**Kick-off memo: area vacuum gripper for the carton cells**

A parcel operator runs its own palletising cells with collaborative arms, and its own workshop pays for every repair. It wants a vacuum suction cup gripper that picks cartons and flat goods from above, held level. We plan to make 1,200 a year, at a works cost of about €700 each.

**Handling**
- Payload 8 kg, held at twice its weight with only three quarters of the suction face covered.
- Carton tops are dusty and up to 6 mm out of flat.
- Light goods must be let go actively.
- If electrical power or the control signal fails, the load stays on.
- The controller needs a "part held" signal, with a threshold that can be changed remotely.

**Fitting the cell**
- Wrist: ISO 9409-1-40-4-M6. The wrist housing is up to 65 mm across.
- At most 330 × 145 mm in plan, hose and cable apart, and 120 mm from the wrist face to the goods.
- Mass up to 3 kg, which is what the arm has left over.
- Supply at the wrist is filtered compressed air at 0.5 to 0.6 MPa by an 8 mm tube, and 24 V DC by a five-pole A-coded M12 cable. There is no vacuum line.
- At most 400 l/min of free air and 4 W.
- Hose or cable may snag, with a pull of 50 N.

**People and upkeep**
- Staff work beside the cell without ear protection: no more than 80 dB(A) at 1 m.
- A worn suction cup is changed by hand, with the gripper still on the arm.
- A whole gripper is swapped within five minutes with hand tools.

Choice of processes and suppliers is open. Please bring a layout, the load cases and a list of what must be tested.

# The design

**What the cartons ask for**

Twice 8 kg is 157 N; I design for 160 N. With a quarter of the face uncovered at one end, the load hangs about 37 mm off centre, which gives 6 N·m at the wrist. The uncovered part leaks all the time, so the vacuum source must move much air at a modest vacuum.

**1. Many small cups, each with a throttled leak**

A foam mat seals rough board well, but one tear means a new mat, at the operator's cost. Cups of 40 mm fit three by seven; a carton edge across one row loses a seventh of the grip. I choose 59 cups of 20 mm on a chequerboard of 17 mm steps, where a row holds three or four. Nearest axes are 24 mm apart, so 4 mm stays free between lips.

The narrowest fold has an 11.6 mm bore, or 106 mm². A carton over three quarters of the face covers 42 cups fully, so 160 N needs 160 / (42 × 106) = 0.036 MPa of vacuum.

Each stem holds a 0.8 mm orifice. At -30 kPa an open cup passes 0.50 mm² × 224 m/s × 0.7 = 4.7 l/min. The bare 5 mm throat has 39 times the area. A mesh disc in the lowest fold stops dust ahead of the orifice and is reached from below.

The cups are TPU, 21 mm high, with 2.5 folds. Each plugs into a 9 mm hole and is pulled out by hand.

**2. Vacuum made on the gripper, by air**

At 36 kPa an open cup leaks 5.2 l/min, so the 17 open ones leak 88 l/min. Pumping that takes about 65 W even without losses, so an electric pump fails against 4 W. Two three-stage ejectors do it instead: later stages add flow while the vacuum is shallow, and rubber flaps close them as it deepens.

Two 1.6 mm throats have 4.02 mm². At 0.7 MPa absolute they pass 4.02 × 0.7 × 0.0404 / √293 = 0.0066 kg/s, or 330 l/min at most.

Machined nozzles in three stages would cost six turned parts a gripper. The cost aim favours one acetal moulding per ejector, which holds two nozzles and the diffuser. Only the drive nozzle is turned, in brass.

**3. One block instead of hoses**

Valves, ejectors and passages share a milled 6061 body, 80 × 42 mm in section and 113 mm long between its caps. The ejector bores are 18 mm, 24 mm apart, which leaves 6 mm between them. Two 5 mm cross galleries feed valves and ejectors, and end in taper plugs. A cast body would still need these bores machined, and a tool to be paid off over 1,200 a year.

**4. Valves that fail towards holding**

Suction and blow-off each have a 14 mm piston with a rubber face on a 4.5 mm outlet. Direct coils would have to pull 0.6 × 15.9 = 9.5 N off the seat. Here two 1 W pilots only steer air.

- Opening: 0.5 MPa on 115 mm² gives 58 N, against a spring force of 22 N.
- Fully open: 0.5 MPa on 154 mm² gives 77 N, against 39 N.
- Closing: pilot air balances the piston and the spring shuts it.

The suction pilot is closed at rest, which leaves its main valve open. The blow-off pilot is open at rest, which keeps its valve shut. Code pins stop the two pilots from being swapped. The price is that suction uses air whenever power is off.

**5. A hollow plate that spreads the vacuum**

The suction plate is 300 × 130 × 23 mm, milled hollow in 6061 and closed by a 3.42 mm sheet of 5052 that carries the cups. At -60 kPa the air presses on the sheet with up to 115 × 285 × 0.06 = 2.0 kN. Twelve 8 mm posts, standing where the chequerboard has no cup, help the rim to carry it. Fourteen M4 screws hold the sheet.

**6. Two bars, because the wrist screws are hidden**

The wrist has threaded holes, so its screws enter from the gripper's side, where the housing would cover them. I split the adapter. The upper bar goes on the wrist first. The lower bar is screwed to the body. Four M5 screws at 57.5 mm from the centre line, clear of the wrist housing, join the two. Both bars are 128 × 40 × 9 mm.

**7. Exhaust and wiring in the two caps**

The exhaust blows through porous sleeves, slots in a foam block and a grille, so dust passes out. The M12 socket sits in a metal holder on the valve block, and the cap lifts off over it. A 50 N pull therefore goes into metal. A small board drives the pilots and shows supply and "part held" on two lamps.

**How each family is made**

- Body, plate, valve block, socket holder, both bars: milled 6061. The block is anodised; body and plate are powder coated.
- Closing sheet and ejector retainer: laser-cut 5052; the cup seats are then reamed and chamfered.
- Cups (70,800 a year), orifice inserts, nozzle tubes, caps: injection moulded in TPU, acetal and ABS; the caps' walls have draft.
- Pistons and drive nozzles: turned brass.
- Flaps and valve seals: moulded nitrile; the seals are vulcanised into the pistons.
- Gaskets and foam block: die-cut.
- Springs: coiled stainless wire.
- Control board: FR4, soldered by reflow.
- Bought: pilot valves, vacuum switch, M12 socket and plug, G1/8 elbow, self-sealing gauge port, sleeves, mesh discs, light pipes, O-rings, screws, dowels.

**Hose and cable**

The 8 mm tube leaves a metal elbow, and the cable an angled plug. They are tied together and loop beside the wrist, about 80 mm from the centre line.

**Order of assembly**

1. Plug the galleries and press four dowels into the body.
2. Fit rings, flaps and drive nozzles to the tubes; push these in, screw on the retainer, add the sleeves.
3. Fit pistons and springs, then the valve block on its dowels.
4. Fit switch, standoffs, pilots, socket with holder, and board; plug in the leads.
5. Turn the body over; add gasket and suction plate.
6. Plug the cups into the sheet with inserts and discs, and screw it on over its gasket.
7. Fit caps, top fittings and lower bar.
8. Bolt the upper bar to the wrist, join the bars, connect tube and plug.

For service, two small screws free the valve cap and four the silencer cap.

**Check against the brief**

- 160 N with three quarters covered: to be tested. It needs -36 kPa; I estimate about -41 kPa at 0.5 MPa.
- 6 mm out of flat: to be tested. The folds should meet at about 9 mm.
- Dusty tops: to be tested. The discs' mesh is 0.15 mm, and how soon it clogs must be found on the operator's cartons.
- Active release: provided; to be tested on light goods.
- Load stays on without power or signal: met, while there is air; missed if the air fails too, as when a power cut also stops the compressor.
- "Part held" signal: to be tested, since its margin over open cups is thin. Remote setting: provided, by IO-Link on pin 4; the operator must say whether the controller has an IO-Link master, or one must be added to the cell.
- Wrist, air and cable interfaces: met, by four M6 screws on a 40 mm circle, an 8 mm push-in elbow and a five-pole A-coded M12 socket. The joining screws' heads start 57.5 - 4.25 = 53 mm from the centre line, and the wrist housing ends at 32.5 mm.
- Plan size: met, 300 × 130 mm of 330 × 145 mm. Height: met, 21 + 23 + 42 + 18 = 104 mm of 120 mm.
- Mass: estimated at 2.2 kg, perhaps 2.5 kg; to be weighed.
- Air: met, 330 of 400 l/min at 0.6 MPa, provided that the controller stops the suction during blow-off. Power: met, 24 V × 0.11 A = 2.6 W of 4 W.
- 50 N snag: to be tested on plug and elbow. With the pull along the cable, the socket holder sees about 50 MPa.
- Noise: to be tested.
- Cup change by hand: to be tested. The stem plugs in from below, without tools.
- Five-minute swap: four screws, one tube and one plug; to be timed.
- Cost: not costed; to be worked out against €700 before release. The moulded tubes, laser-cut flat parts and untooled body serve it.

**If the compressed air fails in mid-carry**

Loss of air drops the load, and a non-return valve on the vacuum side would not help, since open cups and porous board let the vacuum go. Before release the cell needs an air receiver, with a non-return valve ahead of it so that it cannot empty back into the failed line, and a pressure switch that makes the arm set the carton down, and people must be kept out from under the load, which a torn-off tube would still drop. Until then, holding the load through a loss of air is missed. The receiver's size and place have to be worked out with the operator. Suction takes up to 330 / 60 = 5.5 l of free air a second, and a receiver gives about its own volume of free air for each 0.1 MPa that it falls. Its size therefore hangs on how long the arm needs to set a carton down, on whether it can still do so in a power cut, and on the lowest pressure at which the cups hold, which must be tested. The model does not yet have the receiver, its non-return valve or the pressure switch.

**Weak spots still open**

- With all cups open I estimate -29 kPa, at worst -34, close to the switch's -35 kPa. Small goods need a new threshold, which open cups might then reach too. The vacuum must be measured with all cups open and with the smallest goods, at 0.5 and 0.6 MPa; if the two overlap, the gripper needs a separate part sensor.
- Folding all cups by force alone takes about 59 × 2 = 118 N, so the arm should press lightly and let suction do the rest.

design.py (build123d, millimetres) builds the pieces and their assembly, and ends with product, the parts list, where each made piece names the folder of its shop programs. Its other words: bodies: what moves as one, the first standing still; joins: how the copies of a body hold; joints: a tree, each at 0 in the pose drawn; holds_by: the pair that keeps a setting, or hand, or load; flexible: thin and springy; stops: copies that meet at the end of a range; springs: their two ends; cables: drawn only; order: each copy with the way it comes from, and how far; show: about six seconds of the product at work; stands: false if it is held, hung or bolted down; mounted: what a wall, door or bench holds; hosted: borne by the machine named in part_of; bends: pressed aside as the other moves; part_of: the larger machine; limbs: a latch, tab or flap that bends as part of its piece; carries: the load of its use; yearly: how many are made in a year; spec: the ratings, loads, sizes and flows of such a product; drives: what moves each axis; tools: tool points with their payload. Part 1 of 2:

FILE: design.py
"""Area vacuum gripper, 300 x 130, with 59 bellows cups, two three-stage ejectors and its own valves."""

from math import cos, radians, sin, tan

from build123d import *


# Fasteners: pitch, clearance hole, and diameter, height and key of a cap screw's head
PITCH = {2: 0.4, 2.5: 0.45, 3: 0.5, 4: 0.7, 5: 0.8, 6: 1, 9.73: 0.907}
CLEAR = {2: 2.2, 2.5: 2.8, 3: 3.2, 4: 4.5, 5: 5.5, 6: 6.6}
HEAD = {2: (3.8, 2, 1.5), 2.5: (4.5, 2.5, 2), 3: (5.5, 3, 2.5), 4: (7, 4, 3), 5: (8.5, 5, 4), 6: (10, 6, 5)}
COUNTERBORE = {4: (7.5, 4.2), 5: (9.5, 5.2), 6: (10.4, 6.2)}
G18 = 9.73  # G1/8 pipe thread, ISO 228
DRILL_POINT = 140
SUNK_HEAD = 9  # M4 countersunk head, ISO 10642
DOWEL_D, DOWEL_FIT = 4, 0.02  # ISO 2338 m6

# Seals. All O-rings are NBR 70, and are fitted with silicone grease
CORD, GROOVE_W, GLAND, LEAD_IN = 1.5, 2, 1.3, 0.5  # in a bore they are stretched by 3% and squeezed by 12%
FACE_GROOVE, FACE_GLAND, FACE_GRIP, CYLINDER_RING, PORT_RING = 2.4, 1.15, 0.1, 16, 4  # on a face by 23%, and the groove's rim grips them
GASKET_T, GASKET_GAP = 1.5, 1.2  # flat gaskets hug their groove's inner wall and are squeezed by 20%; the screws clamp metal on metal

# Cups: a chequerboard of seven rows
CUP_GRID, CUP_ROWS, CUP_COLUMNS = 17, 7, 17
CUP_D, CUP_H, CUP_NECK, CUP_WAIST, CUP_FOLD, CUP_LIP = 20, 21, 12, 13, 4.7, 0.4
CUP_WALL, CUP_BORE, CUP_STROKE = 1.6, 6, 9  # the wall is taken along the radius, and is 0.7 thick
CUP_SEAT, SEAT_CHAMFER, CUP_STEM, CUP_BEAD, CUP_BEAD_H, CUP_THROAT = 9, 0.4, 9.2, 9.8, 2.5, 5
INSERT_D, INSERT_L, INSERT_SKIRT, INSERT_BORE, INSERT_Z, RESTRICTOR = 6.2, 2.5, 7.5, 4, 17, 0.8
BARB_D, BARB_LAND, BARB_H, BARB_GROOVE = 7, 0.5, 1.2, 6.8
FILTER_D, FILTER_T, FILTER_Z = 19, 0.4, CUP_LIP + CUP_FOLD - 0.2  # the lowest fold grips its rim
CUPS = [((i - CUP_ROWS // 2) * CUP_GRID, (j - CUP_COLUMNS // 2) * CUP_GRID) for j in range(CUP_COLUMNS) for i in range(CUP_ROWS) if (i + j) % 2]

# Suction plate and its closing sheet
PLATE_W, PLATE_L, PLATE_H, PLATE_R, EDGE_BREAK, OPEN_CHAMFER = 130, 300, 23, 4, 0.5, 4.8
PLATE_HOLE_X, PLATE_HOLE_Y = PLATE_W / 2 - 8, PLATE_L / 2 - 8
OPEN_HOLES = [(sx * PLATE_HOLE_X, y) for sx in (-1, 1) for y in (-PLATE_HOLE_Y, 0, PLATE_HOLE_Y)]
SPARE_HOLE = (-48, -133.5)
BLIND_HOLES = [(sx * x, sy * y) for x, y in ((PLATE_HOLE_X, 4 * CUP_GRID), (CUP_GRID, PLATE_HOLE_Y)) for sx in (-1, 1) for sy in (-1, 1)]
SHEET_SCREWS = OPEN_HOLES + BLIND_HOLES
SKIN, LIP, RIM, RIM_BOSS, CORNER_BOSS, CHAMBER_R, SHEET_THREAD = 2.5, 1.5, 7.5, 17.4, 33, 4.5, 10
SHEET_T, SHEET_CORNER, SHEET_PLAY = 3.42, 3.2, 0.4
GROOVE_WALL, PLATE_GROOVE, PLATE_BAND = 1, 4.5, 3  # of the plate's gasket
POST_D = 8
POSTS = [(i * CUP_GRID, s * j * CUP_GRID) for i, j in ((0, 3), (0, 7), (-2, 1), (2, 1), (-2, 5), (2, 5)) for s in (-1, 1)]
WINDOW_W, WINDOW_L, WINDOW_Y = 36, 60, -10
CAP_PAD_D, CAP_PAD_H, CAP_THREAD = 7, 5, 5.5
PLATE_DOWELS, PLATE_DOWEL_L, PLATE_DOWEL_PLAY, PLATE_SLOT = [(-29, -52), (-29, 7)], 10, 0.05, 5.5  # a round hole and a slot

# Housing: the body between two caps
HOUSING_W, HOUSING_L, HOUSING_H, HOUSING_R = 80, 220, 42, 5
VALVE_CAP_L, SILENCER_CAP_L, CAP_END_R, SEAM = 37, 70, 9, 0.3
BODY_Y0, BODY_Y1 = VALVE_CAP_L - HOUSING_L / 2, HOUSING_L / 2 - SILENCER_CAP_L
SPIGOT_L, SPIGOT_IN = 1.5, 2.5
VALVE_FACE, EJECTOR_FACE = BODY_Y0 - SPIGOT_L, BODY_Y1 + SPIGOT_L
CAP_SCREW_X, CAP_SCREW_Y, CAP_HOLE = 31.5, 101.5, 5
CAP_WALL, CAP_SIDE_DRAFT, CAP_END_DRAFT, CAP_BOSS, CAP_FOOT, CAP_SEAT, CAP_RIB = 2, 0.55, 1, 7.4, 5.4, 20.5, 1.1
VALVE_CAP_SCREWS = [(s * CAP_SCREW_X, -CAP_SCREW_Y) for s in (-1, 1)]
SILENCER_CAP_SCREWS = [(s * CAP_SCREW_X, y) for y in (CAP_SCREW_Y, BODY_Y1 + 15) for s in (-1, 1)]
CAP_SCREWS = VALVE_CAP_SCREWS + SILENCER_CAP_SCREWS
LAMP_X, LAMP_Z, LAMP_HEAD, LAMP_D, LAMP_L = -8.5, (18.3, 24), 2.6, 2, 7
SLIT_Y, SLIT_L, SLIT_H = 80, 40, 0.8
GRILLE_SLOTS, GRILLE_PITCH, GRILLE_W, GRILLE_H, GRILLE_Z = 9, 5.5, 3.8, 22, 20
FOAM_W, FOAM_H, FOAM_T, FOAM_Y, FOAM_SLOT_W, FOAM_SLOT_H, FOAM_RIB_Z = 76.5, 39.5, 8, 90.3, 14, 20.5, 29

# Ports on top of the housing
SOCKET_AT, INLET_AT, GAUGE_AT, BLANK_AT = (-26, -85), (-12, -58.5), (-18.5, -48), (12, -48)
ELBOW_TURN, ELBOW_H, ELBOW_REACH, TUBE_D = -15, 20, 28, 8
PLUG_TURN, PLUG_RISE, PLUG_H, PLUG_REACH, LEAD_D = -3, 8, 27, 25, 4.5
SOCKET_THREAD, SOCKET_H, SOCKET_FLAT, SOCKET_NUT, SOCKET_NUT_H = 12, 15, 5.2, 14, 3  # M12 x 1
SOCKET_NECK, SOCKET_FLANGE, SOCKET_FLANGE_T, SOCKET_PLAY, KEY_TURN = 4.5, 14, 1.5, 0.1, 45
SOCKET_BOSS, SOCKET_STEP, SOCKET_STEP_H, SOCKET_HOLE = 15.4, 18, 6, 16.6  # the cap lifts off over socket and nut
HOLDER_L, HOLDER_W, HOLDER_T, HOLDER_AT, HOLDER_SCREWS = 35, 19.5, 4, (8, 0.25), [(12, 5.6), (20.5, 5.6)]  # from the socket's axis

# Inside the body, heights from its underside
VALVE_X, VALVE_Z, BORE_X, EJECTOR_Z = 14, 17, 12, 23
CYLINDER_D, CYLINDER_ROUGH, CYLINDER_REAMED, CYLINDER_DEEP, SEAT_D = 14, 13.6, 19.5, 20.5, 4.5
EJECTOR_D, EJECTOR_REAMED, EJECTOR_DEEP, COLLAR_D, COLLAR_T = 18, 76.5, 82.5, 20, 1.5
COLLAR_ROOM, COLLAR_SEAT = COLLAR_D + 1, COLLAR_T + 0.1
GALLERY_D, DRIVE_Y, CHANNEL_D, BLOW_JET = 5, -37.5, 3, 1.5
GAUGE_DEEP, GAUGE_CHANNEL, GAUGE_CHANNEL_X = 16, 2.5, -20  # the channel passes beside the suction valve's outlet
STAGE_PORT, STAGE_Y, PORT_BREAK = 8, (-22, 0, 24), 0.2  # the ports' edges are broken all round for the O-rings to pass
POCKET_W, POCKET_Y0, POCKET_Y1, POCKET_H, POCKET_R = 48, -51, 30, 11, 6
FRAME_W, FRAME_Y0, FRAME_Y1, FRAME_R, FRAME_GROOVE, FRAME_BAND = 77, -72, 39, 7, 4.8, 3.2  # the gasket runs outside the screws
BODY_SCREWS = [(s * 30, y) for s in (-1, 1) for y in (-63, -4, 30)]
TAPER_D, TAPER_L, TAPER_KEY = 8, 8, 4  # the galleries' taper plugs, DIN 906 M8 x 1

# Valves and their block, in the block's frame: x across, y up from the valves' axes
BLOCK_W, BLOCK_H, BLOCK_T, BLOCK_R = 57, 32, 8.5, 3.5
BLOCK_SCREWS = [(sx * 23, sy * 9.5) for sx in (-1, 1) for sy in (-1, 1)]
BLOCK_DOWELS, BLOCK_DOWEL_L = [(7, 12), (-9, -12)], 14  # they guide the block before it meets the springs
STANDOFFS, SWITCH_Y, SWITCH_D, SWITCH_L, SWITCH_STUD = [(15.5, 12), (-15.5, -12)], -10, 9, 13, 3.5
PILOT_X, PILOT_L, PILOT_W, PILOT_H, PILOT_BASE, PILOT_BASE_H = 0.5, 27, 10, 13, 14, 8
PILOT_FEED_X, PILOT_OUT_X, PILOT_SCREW_X, PILOT_SCREW_Y, PILOT_PORT, CODE_X, CODE_Y = 2.3, 12, 7.4, 3, 1.5, 4.6, -3
PILOT_SCREWS = [(sx * PILOT_SCREW_X, sy * PILOT_SCREW_Y) for sx in (-1, 1) for sy in (-1, 1)]
FEED_D, FEED_DEEP, FEED_PORT_DEEP, CODE_DEEP = 4, 5, 6, 1.5
VALVE_STROKE, PISTON_PLAY, PISTON_L, PISTON_HEAD, PISTON_RING, PISTON_STEM_D = 6, 0.1, 14, 9, 3.5, 11.5
POPPET_D, POPPET_T, POPPET_POCKET = 7, 2, 1.2  # shut, it is pressed 0.3 into its seat
SPRING_D, SPRING_WIRE, SPRING_COILS, SPRING_FREE, SPRING_ROOM, SPRING_POCKET, SPRING_SEAT = 9, 1.1, 9, 29, 9.4, 11, 4.5
SPRING_FITTED = SPRING_SEAT + VALVE_STROKE + SPRING_POCKET
BOARD_W, BOARD_H, BOARD_T, BOARD_R = 54, 32, 1.6, 2
BOARD_SOCKETS = {"J1": (1, 5), "J2": (-23, 2), "J3": (23, 2), "J4": (-15, 3)}  # x and poles; JST PH, on the front, open upward
POLE_PITCH, POLE_Y, PLUG_MOUTH, PLUG_AXIS, WIRE_D, WIRE_BEND = 2, 8.5, 17, 3, 1, 3.5

# The board's standoffs
HEX_M = 3  # both threads, major diameter
HEX_PITCH = 0.5  # thread pitch
HEX_L = 15  # length of the hexagon, the height that it gives
HEX_STUD = 6  # stud length
HEX_AF = 5.5  # width across flats
HEX_DEPTH = 6  # female thread depth

# Ejector cartridge, stations along the flow from the tube's front face
TUBE_L, TUBE_FACE, FLANGE_D, FLANGE_T, FLANGES = 90, 69.5, 17.8, 4, (11, 35, 61)
TUBE_BORE = [(11.5, 5.1), (27, 5.4), (29, 6.6), (51, 7), (53, 7.4), (70, 8.2), (TUBE_L, 10.4)]  # station, diameter
TUBE_WINDOWS = [(3.5, 10, 6), (26, 30, 7.6), (50, 54, 8.6)]  # from, to, width
CAGE_D, BARRELS, BULGES, TAIL_D, KEY_W, KEY_R = 12, (8.6, 10.2, 11.4), (11.8, 12.6), 12.8, 2.4, 8
ENTRY_D, PULL_GROOVE, PULL_ROOT = 7, (74.5, 77.5), 11  # the first nozzle's funnel, and the groove that a fork draws the cartridge by
NOZZLE_HEAD, NOZZLE_SPIGOT, NOZZLE_SEAT, NOZZLE_TIP, NOZZLE_FIT = 6, 8, 3.5, 8, 0.06
NOZZLE_INLET, NOZZLE_FUNNEL, THROAT, NOZZLE_EXIT, NOZZLE_FLARE = 12.5, 60, 1.6, 2.3, 14
FLAP_L, FLAP_W, FLAP_T, FLAP_ROOT, FLAP_NECK, FLAP_NECK_L, FLAP_FOOT, FLAP_LIFT = 19, 12.4, 0.8, 1.6, 6, 4, 5.2, 8
FLAP_ROOT_W, FLAP_BEND, KEEPER_D, KEEPER_T, CLIP_SEAT, CLIP_BORE, CLIP_D, CLIP_GAP = 9.4, 3.4, 14.6, 1.2, 10.2, 10.1, 14.4, 8.8
RETAINER_W, RETAINER_H, RETAINER_SCREW_X, RETAINER_DROP = 64, 26, 27, 4  # its screws lie below the bores, so that it fits one way up
SLEEVE_D, SLEEVE_BORE, SLEEVE_L = 18, 13, 45

# Adapter bars
ADAPTER_L, ADAPTER_T = 128, 9
ADAPTER_W = 40
JOIN_SCREWS = [(sx * 57.5, sy * 10) for sx in (-1, 1) for sy in (-1, 1)]
ADAPTER_SCREWS = [(sx * 30, sy * 10) for sx in (-1, 1) for sy in (-1, 1)]
DOWELS, DOWEL_L = [(30, 0), (-24, 0)], 20
RELIEF_L, RELIEF_W = 38, 28  # lightens the lower bar where it lies on the body
FLANGE_CIRCLE, FLANGE_PILOT, FLANGE_PILOT_H, FLANGE_PIN, FLANGE_PIN_IN = 40, 24.98, 4, 6, 6  # ISO 9409-1-40-4-M6
FLANGE_SCREWS = [(FLANGE_CIRCLE / 2 * cos(radians(a)), FLANGE_CIRCLE / 2 * sin(radians(a))) for a in (45, 135, 225, 315)]

# Heights above the cups' lips
PLATE_Z = CUP_H
BODY_Z = PLATE_Z + PLATE_H
TOP_Z = BODY_Z + HOUSING_H
FLANGE_Z = TOP_Z + 2 * ADAPTER_T

UP = (Align.CENTER, Align.CENTER, Align.MIN)
DOWN = (Align.CENTER, Align.CENTER, Align.MAX)


def on_top(z, points):
    """Places on a face that looks up."""
    return Locations(*[(x, y, z) for x, y in points])


def from_below(z, points):
    """Places on a face that looks down."""
    return Locations(*[Location((x, y, z), (180, 0, 0)) for x, y in points])


def on_end(y, way, points):
    """Places (x, z) on a face that looks along y."""
    return Locations(*[Location((x, y, z), (-90 * way, 0, 0)) for x, z in points])


def bore(d, depth):
    Cylinder(d / 2, depth, align=DOWN, mode=Mode.SUBTRACT)


def drilled(d, depth):
    bore(d, depth)
    point = d / 2 / tan(radians(DRILL_POINT / 2))
    with Locations((0, 0, -depth)):
        Cone(0, d / 2, point, align=DOWN, mode=Mode.SUBTRACT)


def tap_drill(d):
    return round(d - PITCH[d], 2 if d < 3 else 1)


def tap_hole_depth(d, depth):
    return depth + 2 * PITCH[d]


def tapped(d, depth):
    bore(d, depth)
    drilled(tap_drill(d), tap_hole_depth(d, depth))


def dowel_hole(fit, depth):
    drilled(DOWEL_D - 0.2, depth + 1)
    bore(DOWEL_D + fit, depth)


def lead_in(d, at=0):
    """A chamfer of 30 degrees to the axis, for a seal to pass."""
    with Locations((0, 0, -at)):
        Cone(d / 2, d / 2 + LEAD_IN, LEAD_IN / tan(radians(30)), align=DOWN, mode=Mode.SUBTRACT)


def turned(points, mode=Mode.ADD):
    """Revolves an outline of (radius, z) about z."""
    with BuildSketch(Plane.XZ) as outline:
        Polygon(*points, align=None)
    revolve(outline.sketch, Axis.Z, mode=mode)


def hexagon(across, z, height, mode=Mode.ADD):
    with BuildSketch(Plane.XY.offset(z)) as outline:
        RegularPolygon(across / 2, 6, major_radius=False)
    extrude(outline.sketch, height, mode=mode)


def ring_groove(bore_d, z):
    """The groove of an O-ring that seals in a bore, about its middle."""
    root = bore_d / 2 - GLAND
    turned([(root, z - GROOVE_W / 2), (bore_d, z - GROOVE_W / 2), (bore_d, z + GROOVE_W / 2), (root, z + GROOVE_W / 2)], Mode.SUBTRACT)


# ---------------------------------------------------------------- suction plate and cups


def chamber_outline(more=0):
    """It passes inside the screws, and so does the gasket that follows it."""
    with BuildSketch() as chamber:
        Rectangle(PLATE_W - 2 * RIM, PLATE_L - 2 * RIM)
        with Locations(*SHEET_SCREWS):
            Circle(RIM_BOSS / 2, mode=Mode.SUBTRACT)
        with GridLocations(2 * PLATE_HOLE_X, 2 * PLATE_HOLE_Y, 2, 2):
            Circle(CORNER_BOSS / 2, mode=Mode.SUBTRACT)
        fillet(chamber.vertices(), CHAMBER_R)
        offset(amount=more)
    return chamber.sketch


def plate_band(width):
    """A band round the chamber, from the inner wall of the gasket's groove."""
    with BuildSketch() as band:
        add(chamber_outline(GROOVE_WALL + width))
        add(chamber_outline(GROOVE_WALL), mode=Mode.SUBTRACT)
    return band.sketch


def dowel_openings():
    with BuildSketch() as openings:
        with Locations(PLATE_DOWELS[0]):
            Circle((DOWEL_D + PLATE_DOWEL_PLAY) / 2)
        with Locations(PLATE_DOWELS[1]):
            SlotOverall(PLATE_SLOT, DOWEL_D + PLATE_DOWEL_PLAY, rotation=90)
    return openings.sketch


def sheet_outline(play):
    with BuildSketch() as outline:
        RectangleRounded(PLATE_W - 2 * (LIP + play), PLATE_L - 2 * (LIP + play), SHEET_CORNER)
    return outline.sketch


def make_suction_plate():
    ceiling = PLATE_H - SKIN
    with BuildPart() as plate:
        Box(PLATE_W, PLATE_L, PLATE_H, align=UP)
        fillet(plate.edges().filter_by(Axis.Z) + plate.edges().group_by(Axis.Z)[-1], PLATE_R)
        chamfer(plate.edges().group_by(Axis.Z)[0], EDGE_BREAK)
        extrude(sheet_outline(0), SHEET_T, mode=Mode.SUBTRACT)
        extrude(plate_band(PLATE_GROOVE), SHEET_T + GASKET_GAP, dir=(0, 0, 1), mode=Mode.SUBTRACT)
        extrude(chamber_outline(), ceiling, dir=(0, 0, 1), mode=Mode.SUBTRACT)
        with on_top(ceiling, POSTS):  # they carry the sheet against the vacuum
            Cylinder(POST_D / 2, ceiling - SHEET_T, align=DOWN)
        with on_top(ceiling, CAP_SCREWS):
            Cylinder(CAP_PAD_D / 2, CAP_PAD_H, align=DOWN)
        with BuildSketch(Plane.XY.offset(ceiling)):
            with Locations((0, WINDOW_Y)):
                RectangleRounded(WINDOW_W, WINDOW_L, POCKET_R)
            add(dowel_openings())
        extrude(amount=SKIN, mode=Mode.SUBTRACT)
        with on_top(PLATE_H, OPEN_HOLES):
            CounterSinkHole(4 / 2, OPEN_CHAMFER / 2, PLATE_H, 90)
        with on_top(PLATE_H, [SPARE_HOLE]):  # blind, in the corner's solid
            tapped(4, PORT_THREAD)
            CounterSinkHole(4 / 2, OPEN_CHAMFER / 2, PORT_THREAD, 90)
        with from_below(SHEET_T, BLIND_HOLES):
            tapped(4, SHEET_THREAD)
        with on_top(PLATE_H, BODY_SCREWS):
            bore(CLEAR[5], SKIN)
        with on_top(PLATE_H, CAP_SCREWS):
            tapped(2.5, CAP_THREAD)
    return plate.part


def make_closing_sheet():
    with BuildPart() as sheet:
        extrude(sheet_outline(SHEET_PLAY), SHEET_T)
        with from_below(0, CUPS):
            CounterSinkHole(CUP_SEAT / 2, CUP_SEAT / 2 + SEAT_CHAMFER, counter_sink_angle=90)
        with from_below(0, SHEET_SCREWS):
            CounterSinkHole(CLEAR[4] / 2, SUNK_HEAD / 2, counter_sink_angle=90)
    return sheet.part


def make_plate_gasket():
    with BuildPart() as gasket:
        extrude(plate_band(PLATE_BAND), GASKET_T, dir=(0, 0, 1))
    return gasket.part


def cup_section():
    """Half the section of a cup: lip, two folds, the neck with the restrictor's shoulder and groove, and the stem and bead that plug into the sheet."""
    crest, waist = CUP_D / 2 + 1.3, CUP_WAIST / 2 - 0.3  # corners before rounding
    zigzag = [(crest if k % 2 else waist, CUP_LIP + (k + 1) * CUP_FOLD / 2 - 0.2) for k in range(4)]
    shoulder, bead = zigzag[-1][1] + 0.6 * CUP_FOLD, CUP_H + SHEET_T
    with BuildSketch(Plane.XZ) as section:
        with BuildLine():
            FilletPolyline((CUP_D / 2, CUP_LIP), *zigzag, (CUP_NECK / 2, shoulder), (CUP_NECK / 2, CUP_H), radius=[0.3, 1, 0.3, 1, 1.5])
            Polyline((CUP_NECK / 2, CUP_H), (CUP_STEM / 2, CUP_H), (CUP_STEM / 2, bead), (CUP_BEAD / 2, bead + 0.2), (CUP_BEAD / 2, bead + 0.7),
                     (CUP_SEAT / 2 - 0.3, bead + CUP_BEAD_H), (CUP_BORE / 2, bead + CUP_BEAD_H), (CUP_BORE / 2, INSERT_Z), (BARB_GROOVE / 2, INSERT_Z),
                     (BARB_GROOVE / 2, INSERT_Z - BARB_LAND), (CUP_BORE / 2, INSERT_Z - BARB_H), (CUP_BORE / 2, INSERT_Z - INSERT_L),
                     (CUP_THROAT / 2, INSERT_Z - INSERT_L), (CUP_THROAT / 2, shoulder + 1.2))
            FilletPolyline((CUP_THROAT / 2, shoulder + 1.2), *[(r - CUP_WALL, z) for r, z in reversed(zigzag)], (CUP_D / 2 - 0.8, 0), radius=[0.3, 1, 0.3, 1])
            Polyline((CUP_D / 2 - 0.8, 0), (CUP_D / 2, 0), (CUP_D / 2, CUP_LIP))
        make_face()
    return section.sketch


def make_suction_cup():
    """Polyurethane of 55 Shore A. A thumb folds it and presses it into the sheet by its neck, and it is pulled out from below."""
    with BuildPart() as cup:
        revolve(cup_section(), Axis.Z)
    return cup.part


def make_restrictor():
    """Pushed into the cup's stem, orifice first, until it meets the shoulder and the back of its barb, at z = 0, snaps in. Its skirt backs the stem."""
    r, inner = INSERT_D / 2, INSERT_BORE / 2
    with BuildPart() as insert:
        turned([(RESTRICTOR / 2, INSERT_L - 0.8), (inner - 0.1, INSERT_L - 1.1), (inner, -INSERT_SKIRT), (r - 0.08, -INSERT_SKIRT), (r, 0), (BARB_D / 2, 0),
                (BARB_D / 2, BARB_LAND), (r, BARB_H), (r - 0.03, INSERT_L - 0.4), (r - 0.25, INSERT_L), (RESTRICTOR / 2, INSERT_L)])
    return insert.part


# ---------------------------------------------------------------- body


def pocket_outline():
    with BuildSketch() as outline:
        with Locations((0, (POCKET_Y0 + POCKET_Y1) / 2)):
            RectangleRounded(POCKET_W, POCKET_Y1 - POCKET_Y0, POCKET_R)
    return outline.sketch


def frame_outline(inset=0):
    with BuildSketch() as outline:
        with Locations((0, (FRAME_Y0 + FRAME_Y1) / 2)):
            RectangleRounded(FRAME_W - 2 * inset, FRAME_Y1 - FRAME_Y0 - 2 * inset, FRAME_R - inset)
    return outline.sketch


def frame(width):
    """A band from the inner wall of the gasket's groove."""
    with BuildSketch() as band:
        add(frame_outline(FRAME_GROOVE - width))
        add(frame_outline(FRAME_GROOVE), mode=Mode.SUBTRACT)
    return band.sketch


def housing_section(inset, y):
    with BuildSketch(Plane.XZ.offset(-y)) as section:
        Rectangle(HOUSING_W - 2 * inset, HOUSING_H - inset, align=(Align.CENTER, Align.MIN))
        fillet(section.vertices().group_by(Axis.Y)[-1], HOUSING_R - inset * 0.8)
    return section.sketch


VALVES = [(-VALVE_X, VALVE_Z), (VALVE_X, VALVE_Z)]  # suction, blow-off
EJECTORS = [(-BORE_X, EJECTOR_Z), (BORE_X, EJECTOR_Z)]
RETAINER_SCREWS = [(s * RETAINER_SCREW_X, EJECTOR_Z - RETAINER_DROP) for s in (-1, 1)]
STAGE_PORTS = [(x, y) for x, _ in EJECTORS for y in STAGE_Y]
GALLERIES = [(INLET_AT[1], VALVE_Z, HOUSING_W / 2 + VALVE_X), (DRIVE_Y, EJECTOR_Z, HOUSING_W / 2 + BORE_X / 2)]  # y, z, depth from the side
OUTLET_DEEP = (EJECTOR_FACE - EJECTOR_DEEP + 2 - VALVE_FACE, BLANK_AT[1] + 2.5 - VALVE_FACE)  # into the ejector's bore; to the blow-off jet
JET_AT, GAUGE_CHANNEL_AT, GAUGE_CHANNEL_H = (VALVE_X, BLANK_AT[1]), (GAUGE_CHANNEL_X, GAUGE_AT[1]), HOUSING_H - GAUGE_DEEP + 2
SENSE_Z, SENSE_DEEP = VALVE_Z + SWITCH_Y, POCKET_Y0 + 1 - VALVE_FACE
BODY_THREAD, BLOCK_THREAD, PORT_THREAD, INLET_THREAD, TAPER_THREAD, DOWEL_HOLE, BLOCK_DOWEL_HOLE = 10, 13, 6, 8, 11, 7, 6


def make_body():
    with BuildPart() as body:
        extrude(housing_section(0, BODY_Y1), BODY_Y1 - BODY_Y0)
        extrude(housing_section(SPIGOT_IN, EJECTOR_FACE), EJECTOR_FACE - VALVE_FACE)

        # Underside: gasket groove, the vacuum chamber with a port to each ejector stage, and the plate's screws and dowels
        extrude(frame(FRAME_GROOVE), GASKET_GAP, mode=Mode.SUBTRACT)
        extrude(pocket_outline(), POCKET_H, mode=Mode.SUBTRACT)
        with from_below(0, STAGE_PORTS):
            bore(STAGE_PORT, EJECTOR_Z)
        with from_below(0, [GAUGE_CHANNEL_AT]):
            drilled(GAUGE_CHANNEL, GAUGE_CHANNEL_H)
        with from_below(0, [JET_AT]):
            bore(BLOW_JET, VALVE_Z)
        with from_below(0, BODY_SCREWS):
            tapped(5, BODY_THREAD)
        with from_below(0, PLATE_DOWELS):
            dowel_hole(-DOWEL_FIT, DOWEL_HOLE)

        # Top: air inlet, gauge port, the plugged port of the blow-off line, and the adapter's holes
        with on_top(HOUSING_H, [INLET_AT]):
            tapped(G18, INLET_THREAD)
            bore(GALLERY_D, HOUSING_H - VALVE_Z)
        with on_top(HOUSING_H, [GAUGE_AT]):
            tapped(5, PORT_THREAD)
            drilled(tap_drill(5), GAUGE_DEEP)
        with on_top(HOUSING_H, [BLANK_AT]):
            tapped(5, PORT_THREAD)
            drilled(tap_drill(5), HOUSING_H - VALVE_Z)
        with on_top(HOUSING_H, ADAPTER_SCREWS):
            tapped(5, BODY_THREAD)
        with on_top(HOUSING_H, DOWELS):
            dowel_hole(DOWEL_FIT, DOWEL_HOLE)

        # Side: the supply gallery joins both valves, the drive gallery both ejectors
        for y, z, depth in GALLERIES:
            with Locations(Location((HOUSING_W / 2, y, z), (0, 90, 0))):
                bore(GALLERY_D, depth)
                drilled(TAPER_D - 1, TAPER_THREAD + 2)
                bore(TAPER_D, TAPER_THREAD)

        # Valve end: cylinders, whose flat floors are the seats, the pilots' feed and the vacuum switch's channel
        for valve, outlet in zip(VALVES, OUTLET_DEEP):
            with on_end(VALVE_FACE, -1, [valve]):
                bore(CYLINDER_D, CYLINDER_REAMED)
                bore(CYLINDER_ROUGH, CYLINDER_DEEP)
                drilled(SEAT_D, outlet)
                lead_in(CYLINDER_D)
        with on_end(VALVE_FACE, -1, [(0, VALVE_Z)]):
            bore(CHANNEL_D, INLET_AT[1] - VALVE_FACE)
        with on_end(VALVE_FACE, -1, [(0, SENSE_Z)]):
            bore(CHANNEL_D, SENSE_DEEP)
        with on_end(VALVE_FACE, -1, [(x, VALVE_Z + y) for x, y in BLOCK_SCREWS]):
            tapped(4, BLOCK_THREAD)
        with on_end(VALVE_FACE, -1, [(x, VALVE_Z + y) for x, y in BLOCK_DOWELS]):
            dowel_hole(-DOWEL_FIT, BLOCK_DOWEL_HOLE)

        # Exhaust end: the ejectors' bores
        with on_end(EJECTOR_FACE, 1, EJECTORS):
            bore(COLLAR_ROOM, COLLAR_SEAT)
            bore(EJECTOR_D, EJECTOR_REAMED)
            bore(EJECTOR_D - 0.5, EJECTOR_DEEP)
            lead_in(EJECTOR_D, COLLAR_SEAT)
        with on_end(EJECTOR_FACE, 1, RETAINER_SCREWS):
            tapped(4, BODY_THREAD)
    return body.part


def make_body_gasket():
    with BuildPart() as gasket:
        extrude(frame(FRAME_BAND), GASKET_T)
    return gasket.part


# ---------------------------------------------------------------- caps


def cap_form(length, inset=0):
    """A cap's outside, or the room in it. Its closed end is at y = 0, and it runs toward +y."""
    with BuildPart() as form:
        with Locations((0, inset, 0)):
            Box(HOUSING_W + 0.2 - 2 * inset, length - inset, HOUSING_H - inset, align=(Align.CENTER, Align.MIN, Align.MIN))
        draft(form.faces().sort_by(Axis.Y)[0], Plane.XY, CAP_END_DRAFT)
        draft(form.faces().filter_by(Axis.X), Plane.XY, CAP_SIDE_DRAFT)
        fillet(form.faces().sort_by(Axis.Z)[-1].edges().sort_by(Axis.Y)[0], CAP_END_R - inset)
        sides = [f for f in form.faces() if abs(f.normal_at().X) > 0.9]
        fillet([e for f in sides for e in f.edges() if e.center().Z > 1 and e.center().Y < length - 1], HOUSING_R - inset)
    return form.part


def cap_places(screws):
    """The screws in a cap's own frame."""
    return [(x, HOUSING_L / 2 - abs(y)) for x, y in screws]


def cap_screw_hole():
    """Cored from both sides, about a screw's place on the cap's underside."""
    lean = tan(radians(CAP_SIDE_DRAFT))
    with BuildPart() as hole:
        turned([(0, 0), (CLEAR[2.5] / 2 + CAP_SEAT * lean, 0), (CLEAR[2.5] / 2, CAP_SEAT), (CAP_HOLE / 2 - 0.1, CAP_SEAT),
                (CAP_HOLE / 2 - 0.1 + (HOUSING_H - CAP_SEAT) * lean, HOUSING_H), (0, HOUSING_H)])
    return hole.part


def cap_boss():
    """Wide round the screw's head, and slim round its shank."""
    lean = tan(radians(CAP_SIDE_DRAFT))
    with BuildPart() as boss:
        turned([(0, 0), (CAP_FOOT / 2, 0), (CAP_FOOT / 2 + CAP_SEAT * lean, CAP_SEAT - 3), (CAP_BOSS / 2, CAP_SEAT - 1),
                (CAP_BOSS / 2 + (HOUSING_H - CAP_SEAT) * lean, HOUSING_H), (0, HOUSING_H)])
    return boss.part


def cap_shell(length, screws):
    with BuildPart() as room:
        add(cap_form(length + 5, CAP_WALL))
        with on_top(0, cap_places(screws)):
            add(cap_boss(), mode=Mode.SUBTRACT)
        with BuildSketch(Plane.XY.offset(CAP_SEAT)):  # a rib ties each boss to the side wall
            with Locations(*[(x + 5 * x / abs(x), y) for x, y in cap_places(screws)]):
                Rectangle(8, CAP_RIB)
        extrude(amount=HOUSING_H, taper=-CAP_SIDE_DRAFT, mode=Mode.SUBTRACT)
    with BuildPart() as shell:
        add(cap_form(length))
        add(room.part, mode=Mode.SUBTRACT)
        with on_top(0, cap_places(screws)):
            add(cap_screw_hole(), mode=Mode.SUBTRACT)
    return shell.part


def lamp_holes():
    with BuildPart() as holes:
        with on_end(-1, 1, [(LAMP_X, z) for z in LAMP_Z]):
            Cylinder(LAMP_D / 2 + 0.05, CAP_WALL + 2, align=UP)
    return holes.part


def grille_slots():
    with BuildPart() as slots:
        with BuildSketch(Plane.XZ.offset(-CAP_WALL - 1)):
            with Locations((0, GRILLE_Z)), GridLocations(GRILLE_PITCH, 0, GRILLE_SLOTS, 1):
                SlotOverall(GRILLE_H, GRILLE_W, rotation=90)
        extrude(amount=CAP_WALL + 2)
    return slots.part


def make_valve_cap():
    with BuildPart() as cap:
        add(cap_shell(VALVE_CAP_L - SEAM, VALVE_CAP_SCREWS))
        add(lamp_holes(), mode=Mode.SUBTRACT)
        with on_top(HOUSING_H, [(SOCKET_AT[0], SOCKET_AT[1] + HOUSING_L / 2)]):
            bore(SOCKET_HOLE, CAP_WALL + 1)
    return cap.part


def make_silencer_cap():
    with BuildPart() as cap:
        add(cap_shell(SILENCER_CAP_L - SEAM, SILENCER_CAP_SCREWS))
        with BuildSketch(Plane.XY.offset(FOAM_RIB_Z)):  # this rib keeps the foam against the screws' bosses
            with Locations((0, HOUSING_L / 2 - FOAM_Y + CAP_RIB / 2)):
                Rectangle(2 * BORE_X - SLEEVE_D + 3, CAP_RIB)
        extrude(amount=HOUSING_H - FOAM_RIB_Z - CAP_WALL / 2, taper=-CAP_SIDE_DRAFT)
        add(grille_slots(), mode=Mode.SUBTRACT)
        with Locations((0, HOUSING_L / 2 - SLIT_Y, 0)):  # exhaust slits under both side walls
            Box(HOUSING_W + 2, SLIT_L, SLIT_H, align=UP, mode=Mode.SUBTRACT)
    return cap.part


def make_silencer_block():
    """The exhaust blows straight through its slots, either way up, and carries its dust out."""
    with BuildPart() as block:
        with BuildSketch():
            RectangleRounded(FOAM_W, FOAM_H, 4)
            with GridLocations(2 * BORE_X, 0, 2, 1):
                SlotOverall(FOAM_SLOT_H, FOAM_SLOT_W, rotation=90, mode=Mode.SUBTRACT)
        extrude(amount=FOAM_T)
    return block.part


# ---------------------------------------------------------------- valves


SPRING_SEATS, RING_PORTS, CODE_HOLES = [(-VALVE_X, 0), (VALVE_X, 0)], [(0, 0), (0, SWITCH_Y)], [(-CODE_X, CODE_Y), (CODE_X, CODE_Y)]
PILOT_FEEDS, PILOT_OUTLETS = [(-PILOT_FEED_X, 0), (PILOT_FEED_X, 0)], [(-PILOT_OUT_X, 0), (PILOT_OUT_X, 0)]
CYLINDER_GROOVE, PORT_GROOVE = (ring + 2 * CORD - FACE_GRIP for ring in (CYLINDER_RING, PORT_RING))
VENTS = [[(x, SPRING_ROOM / 2 - FACE_GROOVE / 2), (x, (CYLINDER_GROOVE - FACE_GROOVE) / 2)] for x, _ in SPRING_SEATS]
PILOT_THREAD, HOLDER_THREAD, SWITCH_THREAD = 4.6, 7.5, 4.7
HOLDER_Z = VALVE_Z + BLOCK_H / 2
HOLDER_HOLES = [(SOCKET_AT[0] + x, VALVE_FACE - SOCKET_AT[1] - y) for x, y in HOLDER_SCREWS]  # x, z in the block's top


def block_outline():
    with BuildSketch() as outline:
        RectangleRounded(BLOCK_W, BLOCK_H, BLOCK_R)
    return outline.sketch


def lead_room():
    """The counterbore under the socket is opened to the block's corner, for the socket's wires."""
    r, (x, y) = COUNTERBORE[4][0] / 2, BLOCK_SCREWS[1]
    with BuildSketch() as room:
        with Locations((x + r, y - r)):
            RectangleRounded(BLOCK_H / 2, BLOCK_H / 2, r, align=(Align.MAX, Align.MIN))
    return room.sketch


def make_valve_block():
    """Closes both cylinders at z = 0, and carries pilots, vacuum switch and board on its other face."""
    with BuildPart() as block:
        extrude(block_outline(), BLOCK_T)

        # Back: an O-ring round each cylinder and each port, and a vent by which pilot air gets behind a piston that lies on the block
        with BuildSketch():
            with Locations(*SPRING_SEATS):
                Circle(CYLINDER_GROOVE / 2)
                Circle(CYLINDER_GROOVE / 2 - FACE_GROOVE, mode=Mode.SUBTRACT)
            with Locations(*RING_PORTS):
                Circle(PORT_GROOVE / 2)
            for inner, outer in VENTS:
                SlotCenterPoint((inner[0], (inner[1] + outer[1]) / 2), outer, FACE_GROOVE)
        extrude(amount=FACE_GLAND, mode=Mode.SUBTRACT)
        with from_below(0, SPRING_SEATS):
            bore(SPRING_ROOM, SPRING_SEAT)
        with from_below(0, [(0, 0)]):
            drilled(FEED_D, FEED_DEEP)
        with from_below(0, BLOCK_DOWELS):
            Hole((DOWEL_D + DOWEL_FIT) / 2)

        # Front: the pilots' ports, code holes and screws, the switch, the standoffs and the block's own screws
        with on_top(BLOCK_T, PILOT_FEEDS):
            drilled(PILOT_PORT, FEED_PORT_DEEP)
        with on_top(BLOCK_T, PILOT_OUTLETS):
            Hole(PILOT_PORT / 2)
        with on_top(BLOCK_T, CODE_HOLES):
            drilled(PILOT_PORT, CODE_DEEP)
        with on_top(BLOCK_T, PILOT_SCREWS):
            tapped(2, PILOT_THREAD)
        with on_top(BLOCK_T, BLOCK_SCREWS):
            CounterBoreHole(CLEAR[4] / 2, COUNTERBORE[4][0] / 2, COUNTERBORE[4][1])
        with BuildSketch(Plane.XY.offset(BLOCK_T)):
            add(lead_room())
        extrude(amount=-COUNTERBORE[4][1], mode=Mode.SUBTRACT)
        with on_top(BLOCK_T, STANDOFFS):
            Hole(3 / 2)
        with on_top(BLOCK_T, [(0, SWITCH_Y)]):
            tapped(5, SWITCH_THREAD)
            Hole(CHANNEL_D / 2)
        with on_end(BLOCK_H / 2, 1, HOLDER_HOLES):
            tapped(4, HOLDER_THREAD)
    return block.part


def holder_outline():
    with BuildSketch() as outline:
        with Locations(HOLDER_AT):
            RectangleRounded(HOLDER_L, HOLDER_W, 3)
    return outline.sketch


def socket_section(play=0):
    """The thread with its flat, which looks the way that the plug's cable leaves."""
    with BuildSketch() as section:
        Circle(SOCKET_THREAD / 2 + play)
        with Locations(Rot(0, 0, PLUG_TURN)), Locations((SOCKET_FLAT + play, 0)):
            Rectangle(SOCKET_THREAD, SOCKET_THREAD, align=(Align.MIN, Align.CENTER), mode=Mode.SUBTRACT)
        if play:
            fillet(section.vertices().filter_by(lambda v: v.X > 0), 1.6)
    return section.sketch


HOLDER_H = HOUSING_H - HOLDER_Z
SOCKET_ROOM, SOCKET_ROOM_H = SOCKET_FLANGE + 0.4, HOLDER_H - SOCKET_NECK


def make_socket_holder():
    """Stands on the valve block, clocks the socket, and takes the plug's pull off the cap."""
    with BuildPart() as holder:
        extrude(holder_outline(), HOLDER_T)
        Cylinder(SOCKET_STEP / 2, SOCKET_STEP_H, align=UP)
        Cylinder(SOCKET_BOSS / 2, HOLDER_H, align=UP)
        extrude(socket_section(SOCKET_PLAY), HOLDER_H, dir=(0, 0, 1), mode=Mode.SUBTRACT)
        with from_below(0, [(0, 0)]):
            bore(SOCKET_ROOM, SOCKET_ROOM_H)
        with on_top(HOLDER_T, HOLDER_SCREWS):
            Hole(CLEAR[4] / 2)
    return holder.part


HEAD_R, STEM_R, PISTON_BREAK = (CYLINDER_D - PISTON_PLAY) / 2, PISTON_STEM_D / 2, 0.4
PISTON_OUTLINE = [(HEAD_R, PISTON_HEAD - PISTON_BREAK), (HEAD_R - PISTON_BREAK, PISTON_HEAD), (STEM_R, PISTON_HEAD), (STEM_R, PISTON_L - PISTON_BREAK),
                  (STEM_R - PISTON_BREAK, PISTON_L)]
POPPET_Z = PISTON_L - POPPET_POCKET


def make_valve_piston():
    """From its back at z = 0: head, stem, and the pocket of the seal that shuts the outlet."""
    with BuildPart() as piston:
        turned([(0, 0), (HEAD_R - PISTON_BREAK, 0), (HEAD_R, PISTON_BREAK), *PISTON_OUTLINE, (0, PISTON_L)])
        ring_groove(CYLINDER_D, PISTON_RING)
        with on_top(PISTON_L, [(0, 0)]):
            bore(POPPET_D, POPPET_POCKET)
        with from_below(0, [(0, 0)]):
            bore(SPRING_ROOM, SPRING_POCKET)
    return piston.part


def make_poppet_seal():
    """Nitrile of 80 Shore A, vulcanised into the piston's pocket; z is the piston's."""
    with BuildPart() as seal:
        with Locations((0, 0, POPPET_Z)):
            Cylinder(POPPET_D / 2, POPPET_T, align=UP)
        fillet(seal.edges().group_by(Axis.Z)[-1], 0.5)
    return seal.part


def make_valve_spring():
    with BuildPart() as spring:
        Cylinder(SPRING_D / 2, SPRING_FITTED, align=UP)
        Hole(SPRING_D / 2 - SPRING_WIRE)
    return spring.part


def make_control_board():
    with BuildPart() as board:
        with BuildSketch():
            RectangleRounded(BOARD_W, BOARD_H, BOARD_R)
            with Locations(*STANDOFFS):
                Circle(CLEAR[3] / 2, mode=Mode.SUBTRACT)
        extrude(amount=BOARD_T)
    return board.part


# ---------------------------------------------------------------- ejectors


SPIGOT_R, NOZZLE_BREAK = (NOZZLE_SPIGOT + NOZZLE_FIT) / 2, 0.5
NOZZLE_OUTLINE = [(FLANGE_D / 2, 0), (SPIGOT_R, 0), (SPIGOT_R, NOZZLE_SEAT - 0.8), (SPIGOT_R - NOZZLE_BREAK, NOZZLE_SEAT - 0.3), (2.5, NOZZLE_SEAT - 0.3), (1.7, NOZZLE_TIP)]
FUNNEL_L, FLARE_L = ((d - THROAT) / 2 / tan(radians(angle / 2)) for d, angle in ((NOZZLE_INLET, NOZZLE_FUNNEL), (NOZZLE_EXIT, NOZZLE_FLARE)))


def make_drive_nozzle():
    """Its head seats on the tube's front face at z = 0, where the air presses it. The spigot's knurl is drawn smooth"""
    with BuildPart() as nozzle:
        turned([(0, -NOZZLE_HEAD), (FLANGE_D / 2 - NOZZLE_BREAK, -NOZZLE_HEAD), (FLANGE_D / 2, NOZZLE_BREAK - NOZZLE_HEAD), *NOZZLE_OUTLINE, (0, NOZZLE_TIP)])
        ring_groove(EJECTOR_D, -NOZZLE_HEAD / 2)
        with from_below(-NOZZLE_HEAD, [(0, 0)]):
            Cone(THROAT / 2, NOZZLE_INLET / 2, FUNNEL_L, align=DOWN, mode=Mode.SUBTRACT)
            Hole(THROAT / 2)
        with Locations((0, 0, NOZZLE_TIP)):
            Cone(THROAT / 2, NOZZLE_EXIT / 2, FLARE_L, align=DOWN, mode=Mode.SUBTRACT)
    return nozzle.part


def tube_core():
    """The two nozzles and the diffuser, which one core pin forms."""
    with BuildPart() as core:
        turned([(0, TUBE_BORE[0][0]), *[(d / 2, s) for s, d in TUBE_BORE], (0, TUBE_L)])
    return core.part


def tube_entry():
    """The drive nozzle's seat and the first nozzle's funnel, which a second pin forms."""
    with BuildPart() as core:
        turned([(0, 0), (NOZZLE_SPIGOT / 2, 0), (NOZZLE_SPIGOT / 2, NOZZLE_SEAT), (ENTRY_D / 2 + 0.1, NOZZLE_SEAT), (ENTRY_D / 2, TUBE_WINDOWS[0][1]),
                (TUBE_BORE[0][1] / 2, TUBE_BORE[0][0]), (0, TUBE_BORE[0][0])])
    return core.part


def make_nozzle_tube():
    """Along z with the flow; +y is the side of the ports and flaps."""
    rim, root, lean = FLANGE_D / 2, EJECTOR_D / 2 - GLAND, 0.15
    land = (FLANGE_T - GROOVE_W) / 2

    def flange(s, before, after):
        return [(before / 2, s - lean), (rim, s), (rim, s + land - 0.05), (root, s + land), (root, s + land + GROOVE_W),
                (rim, s + land + GROOVE_W + 0.05), (rim, s + FLANGE_T - lean), (after / 2, s + FLANGE_T)]

    def stage(k):
        keeper, (start, end, _) = FLANGES[k] + FLANGE_T + FLAP_ROOT, TUBE_WINDOWS[k + 1]
        return [(CLIP_SEAT / 2, keeper - lean), (KEEPER_D / 2, keeper), (KEEPER_D / 2, keeper + KEEPER_T - lean), (BARRELS[k] / 2, keeper + KEEPER_T),
                (BARRELS[k] / 2, start - 3.5), (BULGES[k] / 2, start - 1.5), (BULGES[k] / 2, end + 1), (BARRELS[k + 1] / 2, end + 2.5)]

    with BuildPart() as tube:
        turned([(0, 0), (CAGE_D / 2, 0), *flange(FLANGES[0], CAGE_D, CLIP_SEAT), *stage(0), *flange(FLANGES[1], BARRELS[1], CLIP_SEAT), *stage(1),
                *flange(FLANGES[2], BARRELS[2], BARRELS[2]), (BARRELS[2] / 2, TUBE_FACE - COLLAR_T - lean), (COLLAR_D / 2, TUBE_FACE - COLLAR_T),
                (COLLAR_D / 2, TUBE_FACE - lean), (TAIL_D / 2, TUBE_FACE), (TAIL_D / 2, PULL_GROOVE[0] - lean), *[(PULL_ROOT / 2, s) for s in PULL_GROOVE],
                (TAIL_D / 2, PULL_GROOVE[1] + lean), (TAIL_D / 2, TUBE_L - 1), (TAIL_D / 2 - 0.4, TUBE_L), (0, TUBE_L)])
        for s in FLANGES[:2]:  # a flat land clocks each flap
            with Locations((0, FLAP_FOOT, s + FLANGE_T + FLAP_ROOT / 2)):
                Box(FLAP_NECK, FLAP_FOOT, FLAP_ROOT + 0.4, align=(Align.CENTER, Align.MAX, Align.CENTER))
        with Locations((0, -KEY_R, TUBE_FACE - 0.5)):  # the key clocks the tube in the retainer
            Box(KEY_W, 2.5, SHEET_T, align=(Align.CENTER, Align.MIN, Align.MIN))
        add(tube_core(), mode=Mode.SUBTRACT)
        add(tube_entry(), mode=Mode.SUBTRACT)
        with BuildSketch(Plane.XZ):
            for start, end, width in TUBE_WINDOWS:
                with Locations((0, (start + end) / 2)):
                    Rectangle(width + 0.1, end - start + 0.1)
        extrude(amount=FLANGE_D / 2, both=True, taper=-1, mode=Mode.SUBTRACT)
    return tube.part

def make_flap():
    """About the ejector's axis: a root that clips round the tube, a neck that bends, and a leaf that lies on the bore over the port."""
    r = EJECTOR_D / 2
    with BuildPart() as flap:
        with BuildSketch():
            Circle(r)
            Circle(r - FLAP_T, mode=Mode.SUBTRACT)
        extrude(amount=FLAP_L)
        Cylinder(r, FLAP_ROOT, align=UP)
        with BuildSketch(Plane.XZ.offset(-FLAP_FOOT)) as plan:
            Rectangle(FLAP_NECK, FLAP_L, align=(Align.CENTER, Align.MIN))
            Rectangle(FLAP_ROOT_W, FLAP_ROOT, align=(Align.CENTER, Align.MIN))
            with Locations((0, (FLAP_L + FLAP_NECK_L) / 2)):
                RectangleRounded(FLAP_W, FLAP_L - FLAP_NECK_L, 2.5)
        extrude(amount=-r, mode=Mode.INTERSECT)
        with BuildSketch():
            Circle(CLIP_D / 2)
            Circle(CLIP_BORE / 2, mode=Mode.SUBTRACT)
            Rectangle(FLAP_NECK, FLAP_FOOT, align=(Align.CENTER, Align.MIN), mode=Mode.SUBTRACT)
            Rectangle(CLIP_GAP, r, align=(Align.CENTER, Align.MAX), mode=Mode.SUBTRACT)
            with Locations((0, -CLIP_GAP / 2)):
                Rectangle(CLIP_D, r, align=(Align.CENTER, Align.MAX), mode=Mode.SUBTRACT)
        extrude(amount=FLAP_ROOT)
    return flap.part


def make_ejector_retainer():
    with BuildPart() as retainer:
        with BuildSketch():
            RectangleRounded(RETAINER_W, RETAINER_H, 4)
            with GridLocations(2 * BORE_X, 0, 2, 1):
                Circle(TAIL_D / 2 + 0.25, mode=Mode.SUBTRACT)
                Rectangle(KEY_W + 0.4, KEY_R + 0.4, align=(Align.CENTER, Align.MAX), mode=Mode.SUBTRACT)
            with Locations((0, RETAINER_DROP)), GridLocations(2 * RETAINER_SCREW_X, 0, 2, 1):
                Circle(CLEAR[4] / 2, mode=Mode.SUBTRACT)
        extrude(amount=SHEET_T)
    return retainer.part


# ---------------------------------------------------------------- adapter


def adapter_bar():
    with BuildPart() as bar:
        Box(ADAPTER_L, ADAPTER_W, ADAPTER_T, align=UP)
        chamfer(bar.edges().filter_by(Axis.Z), EDGE_BREAK)
        chamfer(bar.edges().group_by(Axis.Z)[0] + bar.edges().group_by(Axis.Z)[-1], EDGE_BREAK)
    return bar.part


def screw_seat(d):
    CounterBoreHole(CLEAR[d] / 2, COUNTERBORE[d][0] / 2, COUNTERBORE[d][1], ADAPTER_T)


def make_lower_adapter():
    with BuildPart() as bar:
        add(adapter_bar())
        with BuildSketch():
            RectangleRounded(RELIEF_L, RELIEF_W, POCKET_R)
        extrude(amount=ADAPTER_T, mode=Mode.SUBTRACT)
        with on_top(ADAPTER_T, ADAPTER_SCREWS):
            screw_seat(5)
        with on_top(ADAPTER_T, JOIN_SCREWS):
            Hole(5 / 2)
        with on_top(ADAPTER_T, DOWELS):
            Hole((DOWEL_D - DOWEL_FIT) / 2)
    return bar.part


def make_upper_adapter():
    with BuildPart() as bar:
        add(adapter_bar())
        with Locations((0, 0, ADAPTER_T)):
            Cylinder(FLANGE_PILOT / 2, FLANGE_PILOT_H, align=UP)
        chamfer(bar.edges().group_by(Axis.Z)[-1], EDGE_BREAK)
        with on_top(ADAPTER_T, JOIN_SCREWS):
            screw_seat(5)
        with from_below(0, FLANGE_SCREWS):
            screw_seat(6)
        with on_top(ADAPTER_T, DOWELS):
            Hole((DOWEL_D + DOWEL_FIT) / 2)
        with on_top(ADAPTER_T, [(FLANGE_CIRCLE / 2, 0)]):
            Hole((FLANGE_PIN - DOWEL_FIT) / 2)
    return bar.part


# ---------------------------------------------------------------- bought parts


def shank(d, length):
    lead = 0.6 * PITCH[d]
    turned([(0, 0), (d / 2, 0), (d / 2, lead - length), (d / 2 - lead, -length), (0, -length)])


def make_cap_screw(d, length):
    head, height, key = HEAD[d]
    with BuildPart() as screw:
        Cylinder(head / 2, height, align=UP)
        chamfer(screw.edges().group_by(Axis.Z)[-1], 0.08 * d)
        shank(d, length)
        hexagon(key, height, -0.55 * height, Mode.SUBTRACT)
    return screw.part


def make_button_screw(d, length):
    with BuildPart() as screw:
        turned([(r * d, z * d) for r, z in ((0, 0), (0.95, 0), (0.95, 0.08), (0.86, 0.22), (0.66, 0.41), (0.38, 0.55), (0, 0.55))])
        shank(d, length)
        hexagon((d + 1) / 2, 0.55 * d, -0.4 * d, Mode.SUBTRACT)
    return screw.part


def make_sunk_screw():
    with BuildPart() as screw:
        Cone(2, 4.48, 2.48, align=DOWN)
        shank(4, 12)
        hexagon(2.5, 0, -1.8, Mode.SUBTRACT)
    return screw.part


def make_taper_plug():
    with BuildPart() as plug:
        Cylinder(TAPER_D / 2, TAPER_L, align=DOWN)  # the thread tapers 1:16, and is drawn at its middle diameter
        chamfer(plug.edges().filter_by(GeomType.CIRCLE), 0.6)
        hexagon(TAPER_KEY, 0, -TAPER_L / 2, Mode.SUBTRACT)
    return plug.part


def make_dowel(d, length):
    with BuildPart() as dowel:
        Cylinder(d / 2, length, align=UP)
        chamfer(dowel.edges().filter_by(GeomType.CIRCLE), d / 10)
    return dowel.part


def make_o_ring(bore_d):
    with BuildPart() as ring:
        Torus(bore_d / 2 - GLAND + CORD / 2, CORD / 2)
    return ring.part


def make_face_ring(bore_d):
    with BuildPart() as ring:
        Torus((bore_d + CORD) / 2, CORD / 2)
    return ring.part


def make_hex_standoff():
    up, down = (Align.CENTER, Align.CENTER, Align.MIN), (Align.CENTER, Align.CENTER, Align.MAX)
    with BuildPart() as standoff:
        Cylinder(0.59 * HEX_AF, HEX_L, align=up)
        chamfer(standoff.edges().filter_by(GeomType.CIRCLE), 0.08 * HEX_AF)  # turned ends, which cut the hexagon's corners
        with BuildSketch():
            RegularPolygon(HEX_AF / 2, 6, major_radius=False, rotation=30)
        extrude(amount=HEX_L, mode=Mode.INTERSECT)
        with Locations((0, 0, HEX_L)):
            Cylinder(HEX_M / 2, HEX_DEPTH, align=down, mode=Mode.SUBTRACT)  # female thread, at its major diameter
        Cylinder(HEX_M / 2 - 0.65 * HEX_PITCH, 1.5 * HEX_PITCH, align=down)  # undercut
        with Locations((0, 0, -1.5 * HEX_PITCH)):
            Cylinder(HEX_M / 2, HEX_STUD - 1.5 * HEX_PITCH, align=down)  # stud
        chamfer(standoff.edges().group_by(Axis.Z)[0], 0.6 * HEX_PITCH)
    return standoff.part


def make_pilot_valve(code_y):
    """A 10 mm flange valve: supply and outlet in its base, the vent on top, the coil at its outer end. A code pin tells its two kinds apart."""
    with BuildPart() as pilot:
        with Locations((PILOT_X, 0, 0)):
            Box(PILOT_BASE, PILOT_W, PILOT_BASE_H, align=(Align.MIN, Align.CENTER, Align.MIN))
        with Locations((PILOT_X + PILOT_BASE, 0, 0.4)):
            Box(PILOT_L - PILOT_BASE, PILOT_W, PILOT_H - 0.4, align=(Align.MIN, Align.CENTER, Align.MIN))
        fillet(pilot.edges().filter_by(Axis.X).group_by(Axis.Z)[-1], 2)
        with on_top(PILOT_BASE_H, PILOT_SCREWS[2:]):
            Hole(CLEAR[2] / 2)
        with from_below(0, [(PILOT_FEED_X, 0)]):
            bore(PILOT_PORT, 3)
        with from_below(0, [(PILOT_OUT_X, 0)]):
            Hole(PILOT_PORT / 2)
        with Locations((CODE_X, code_y, 0)):
            Cylinder(0.6, 1, align=DOWN)
    return pilot.part


def make_vacuum_switch():
    with BuildPart() as switch:
        Cylinder(SWITCH_D / 2, SWITCH_L - 3, align=UP)
        hexagon(7, SWITCH_L - 3, 3)
        shank(5, SWITCH_STUD)
        with from_below(-SWITCH_STUD, [(0, 0)]):
            bore(2, 5)
    return switch.part


def make_filter_disc():
    with BuildPart() as disc:
        with BuildSketch():
            Circle(FILTER_D / 2)
            with GridLocations(3.8, 3.8, 3, 3):
                Rectangle(3, 3, mode=Mode.SUBTRACT)  # the fine mesh is drawn coarse
        extrude(amount=FILTER_T / 2, both=True)
    return disc.part


def make_silencer_sleeve():
    with BuildPart() as sleeve:
        Cylinder(SLEEVE_D / 2, SLEEVE_L, align=UP)
        Hole(SLEEVE_BORE / 2)
    return sleeve.part


def make_light_pipe():
    with BuildPart() as pipe:
        Cylinder(LAMP_HEAD / 2, 0.7, align=UP)
        fillet(pipe.edges().group_by(Axis.Z)[-1], 0.55)
        Cylinder(LAMP_D / 2, LAMP_L, align=DOWN)
    return pipe.part


def coding_key(play=0):
    with BuildPart() as key:
        with Locations(Rot(0, 0, PLUG_TURN + KEY_TURN)), Locations((4.2, 0, SOCKET_H)):
            Box(1.2 + 2 * play, 1.2 + 2 * play, 9, align=DOWN)
    return key.part


def make_socket():
    """M12 x 1, A-coded, five pins: IEC 61076-2-101. It is put in from behind, and its wires are potted in the flange."""
    with BuildPart() as socket:
        with BuildSketch(Plane.XY.offset(-SOCKET_NECK)):
            add(socket_section())
        extrude(amount=SOCKET_NECK + SOCKET_H)
        with Locations((0, 0, -SOCKET_NECK)):
            Cylinder(SOCKET_FLANGE / 2, SOCKET_FLANGE_T, align=DOWN)
        with Locations((0, 0, SOCKET_H)):
            bore(8.4, 9)
        add(coding_key())
    return socket.part


def make_socket_nut():
    with BuildPart() as nut:
        Cylinder(0.58 * SOCKET_NUT, SOCKET_NUT_H, align=UP)
        chamfer(nut.edges().filter_by(GeomType.CIRCLE), 0.4, 1.1, reference=nut.faces().filter_by(GeomType.CYLINDER)[0])
        hexagon(SOCKET_NUT, 0, SOCKET_NUT_H, Mode.INTERSECT)
        Hole(SOCKET_THREAD / 2)
    return nut.part


def make_plug_nut():
    with BuildPart() as nut:
        turned([(6, 8), (6.6, 8), (7.2, 8.6), (7.2, 18.2), (6.6, 19), (4.7, 19), (4.7, 16), (6, 16)])
        with BuildSketch(Plane.XY.offset(11.2)):  # knurl
            with PolarLocations(7.4, 22):
                Rectangle(0.8, 0.8, rotation=45)
        extrude(amount=8, mode=Mode.SUBTRACT)
        with BuildSketch(Plane.XY.offset(8)):  # spanner flats
            Circle(8)
            RegularPolygon(6.5, 6, major_radius=False, mode=Mode.SUBTRACT)
        extrude(amount=3, mode=Mode.SUBTRACT)
    return nut.part
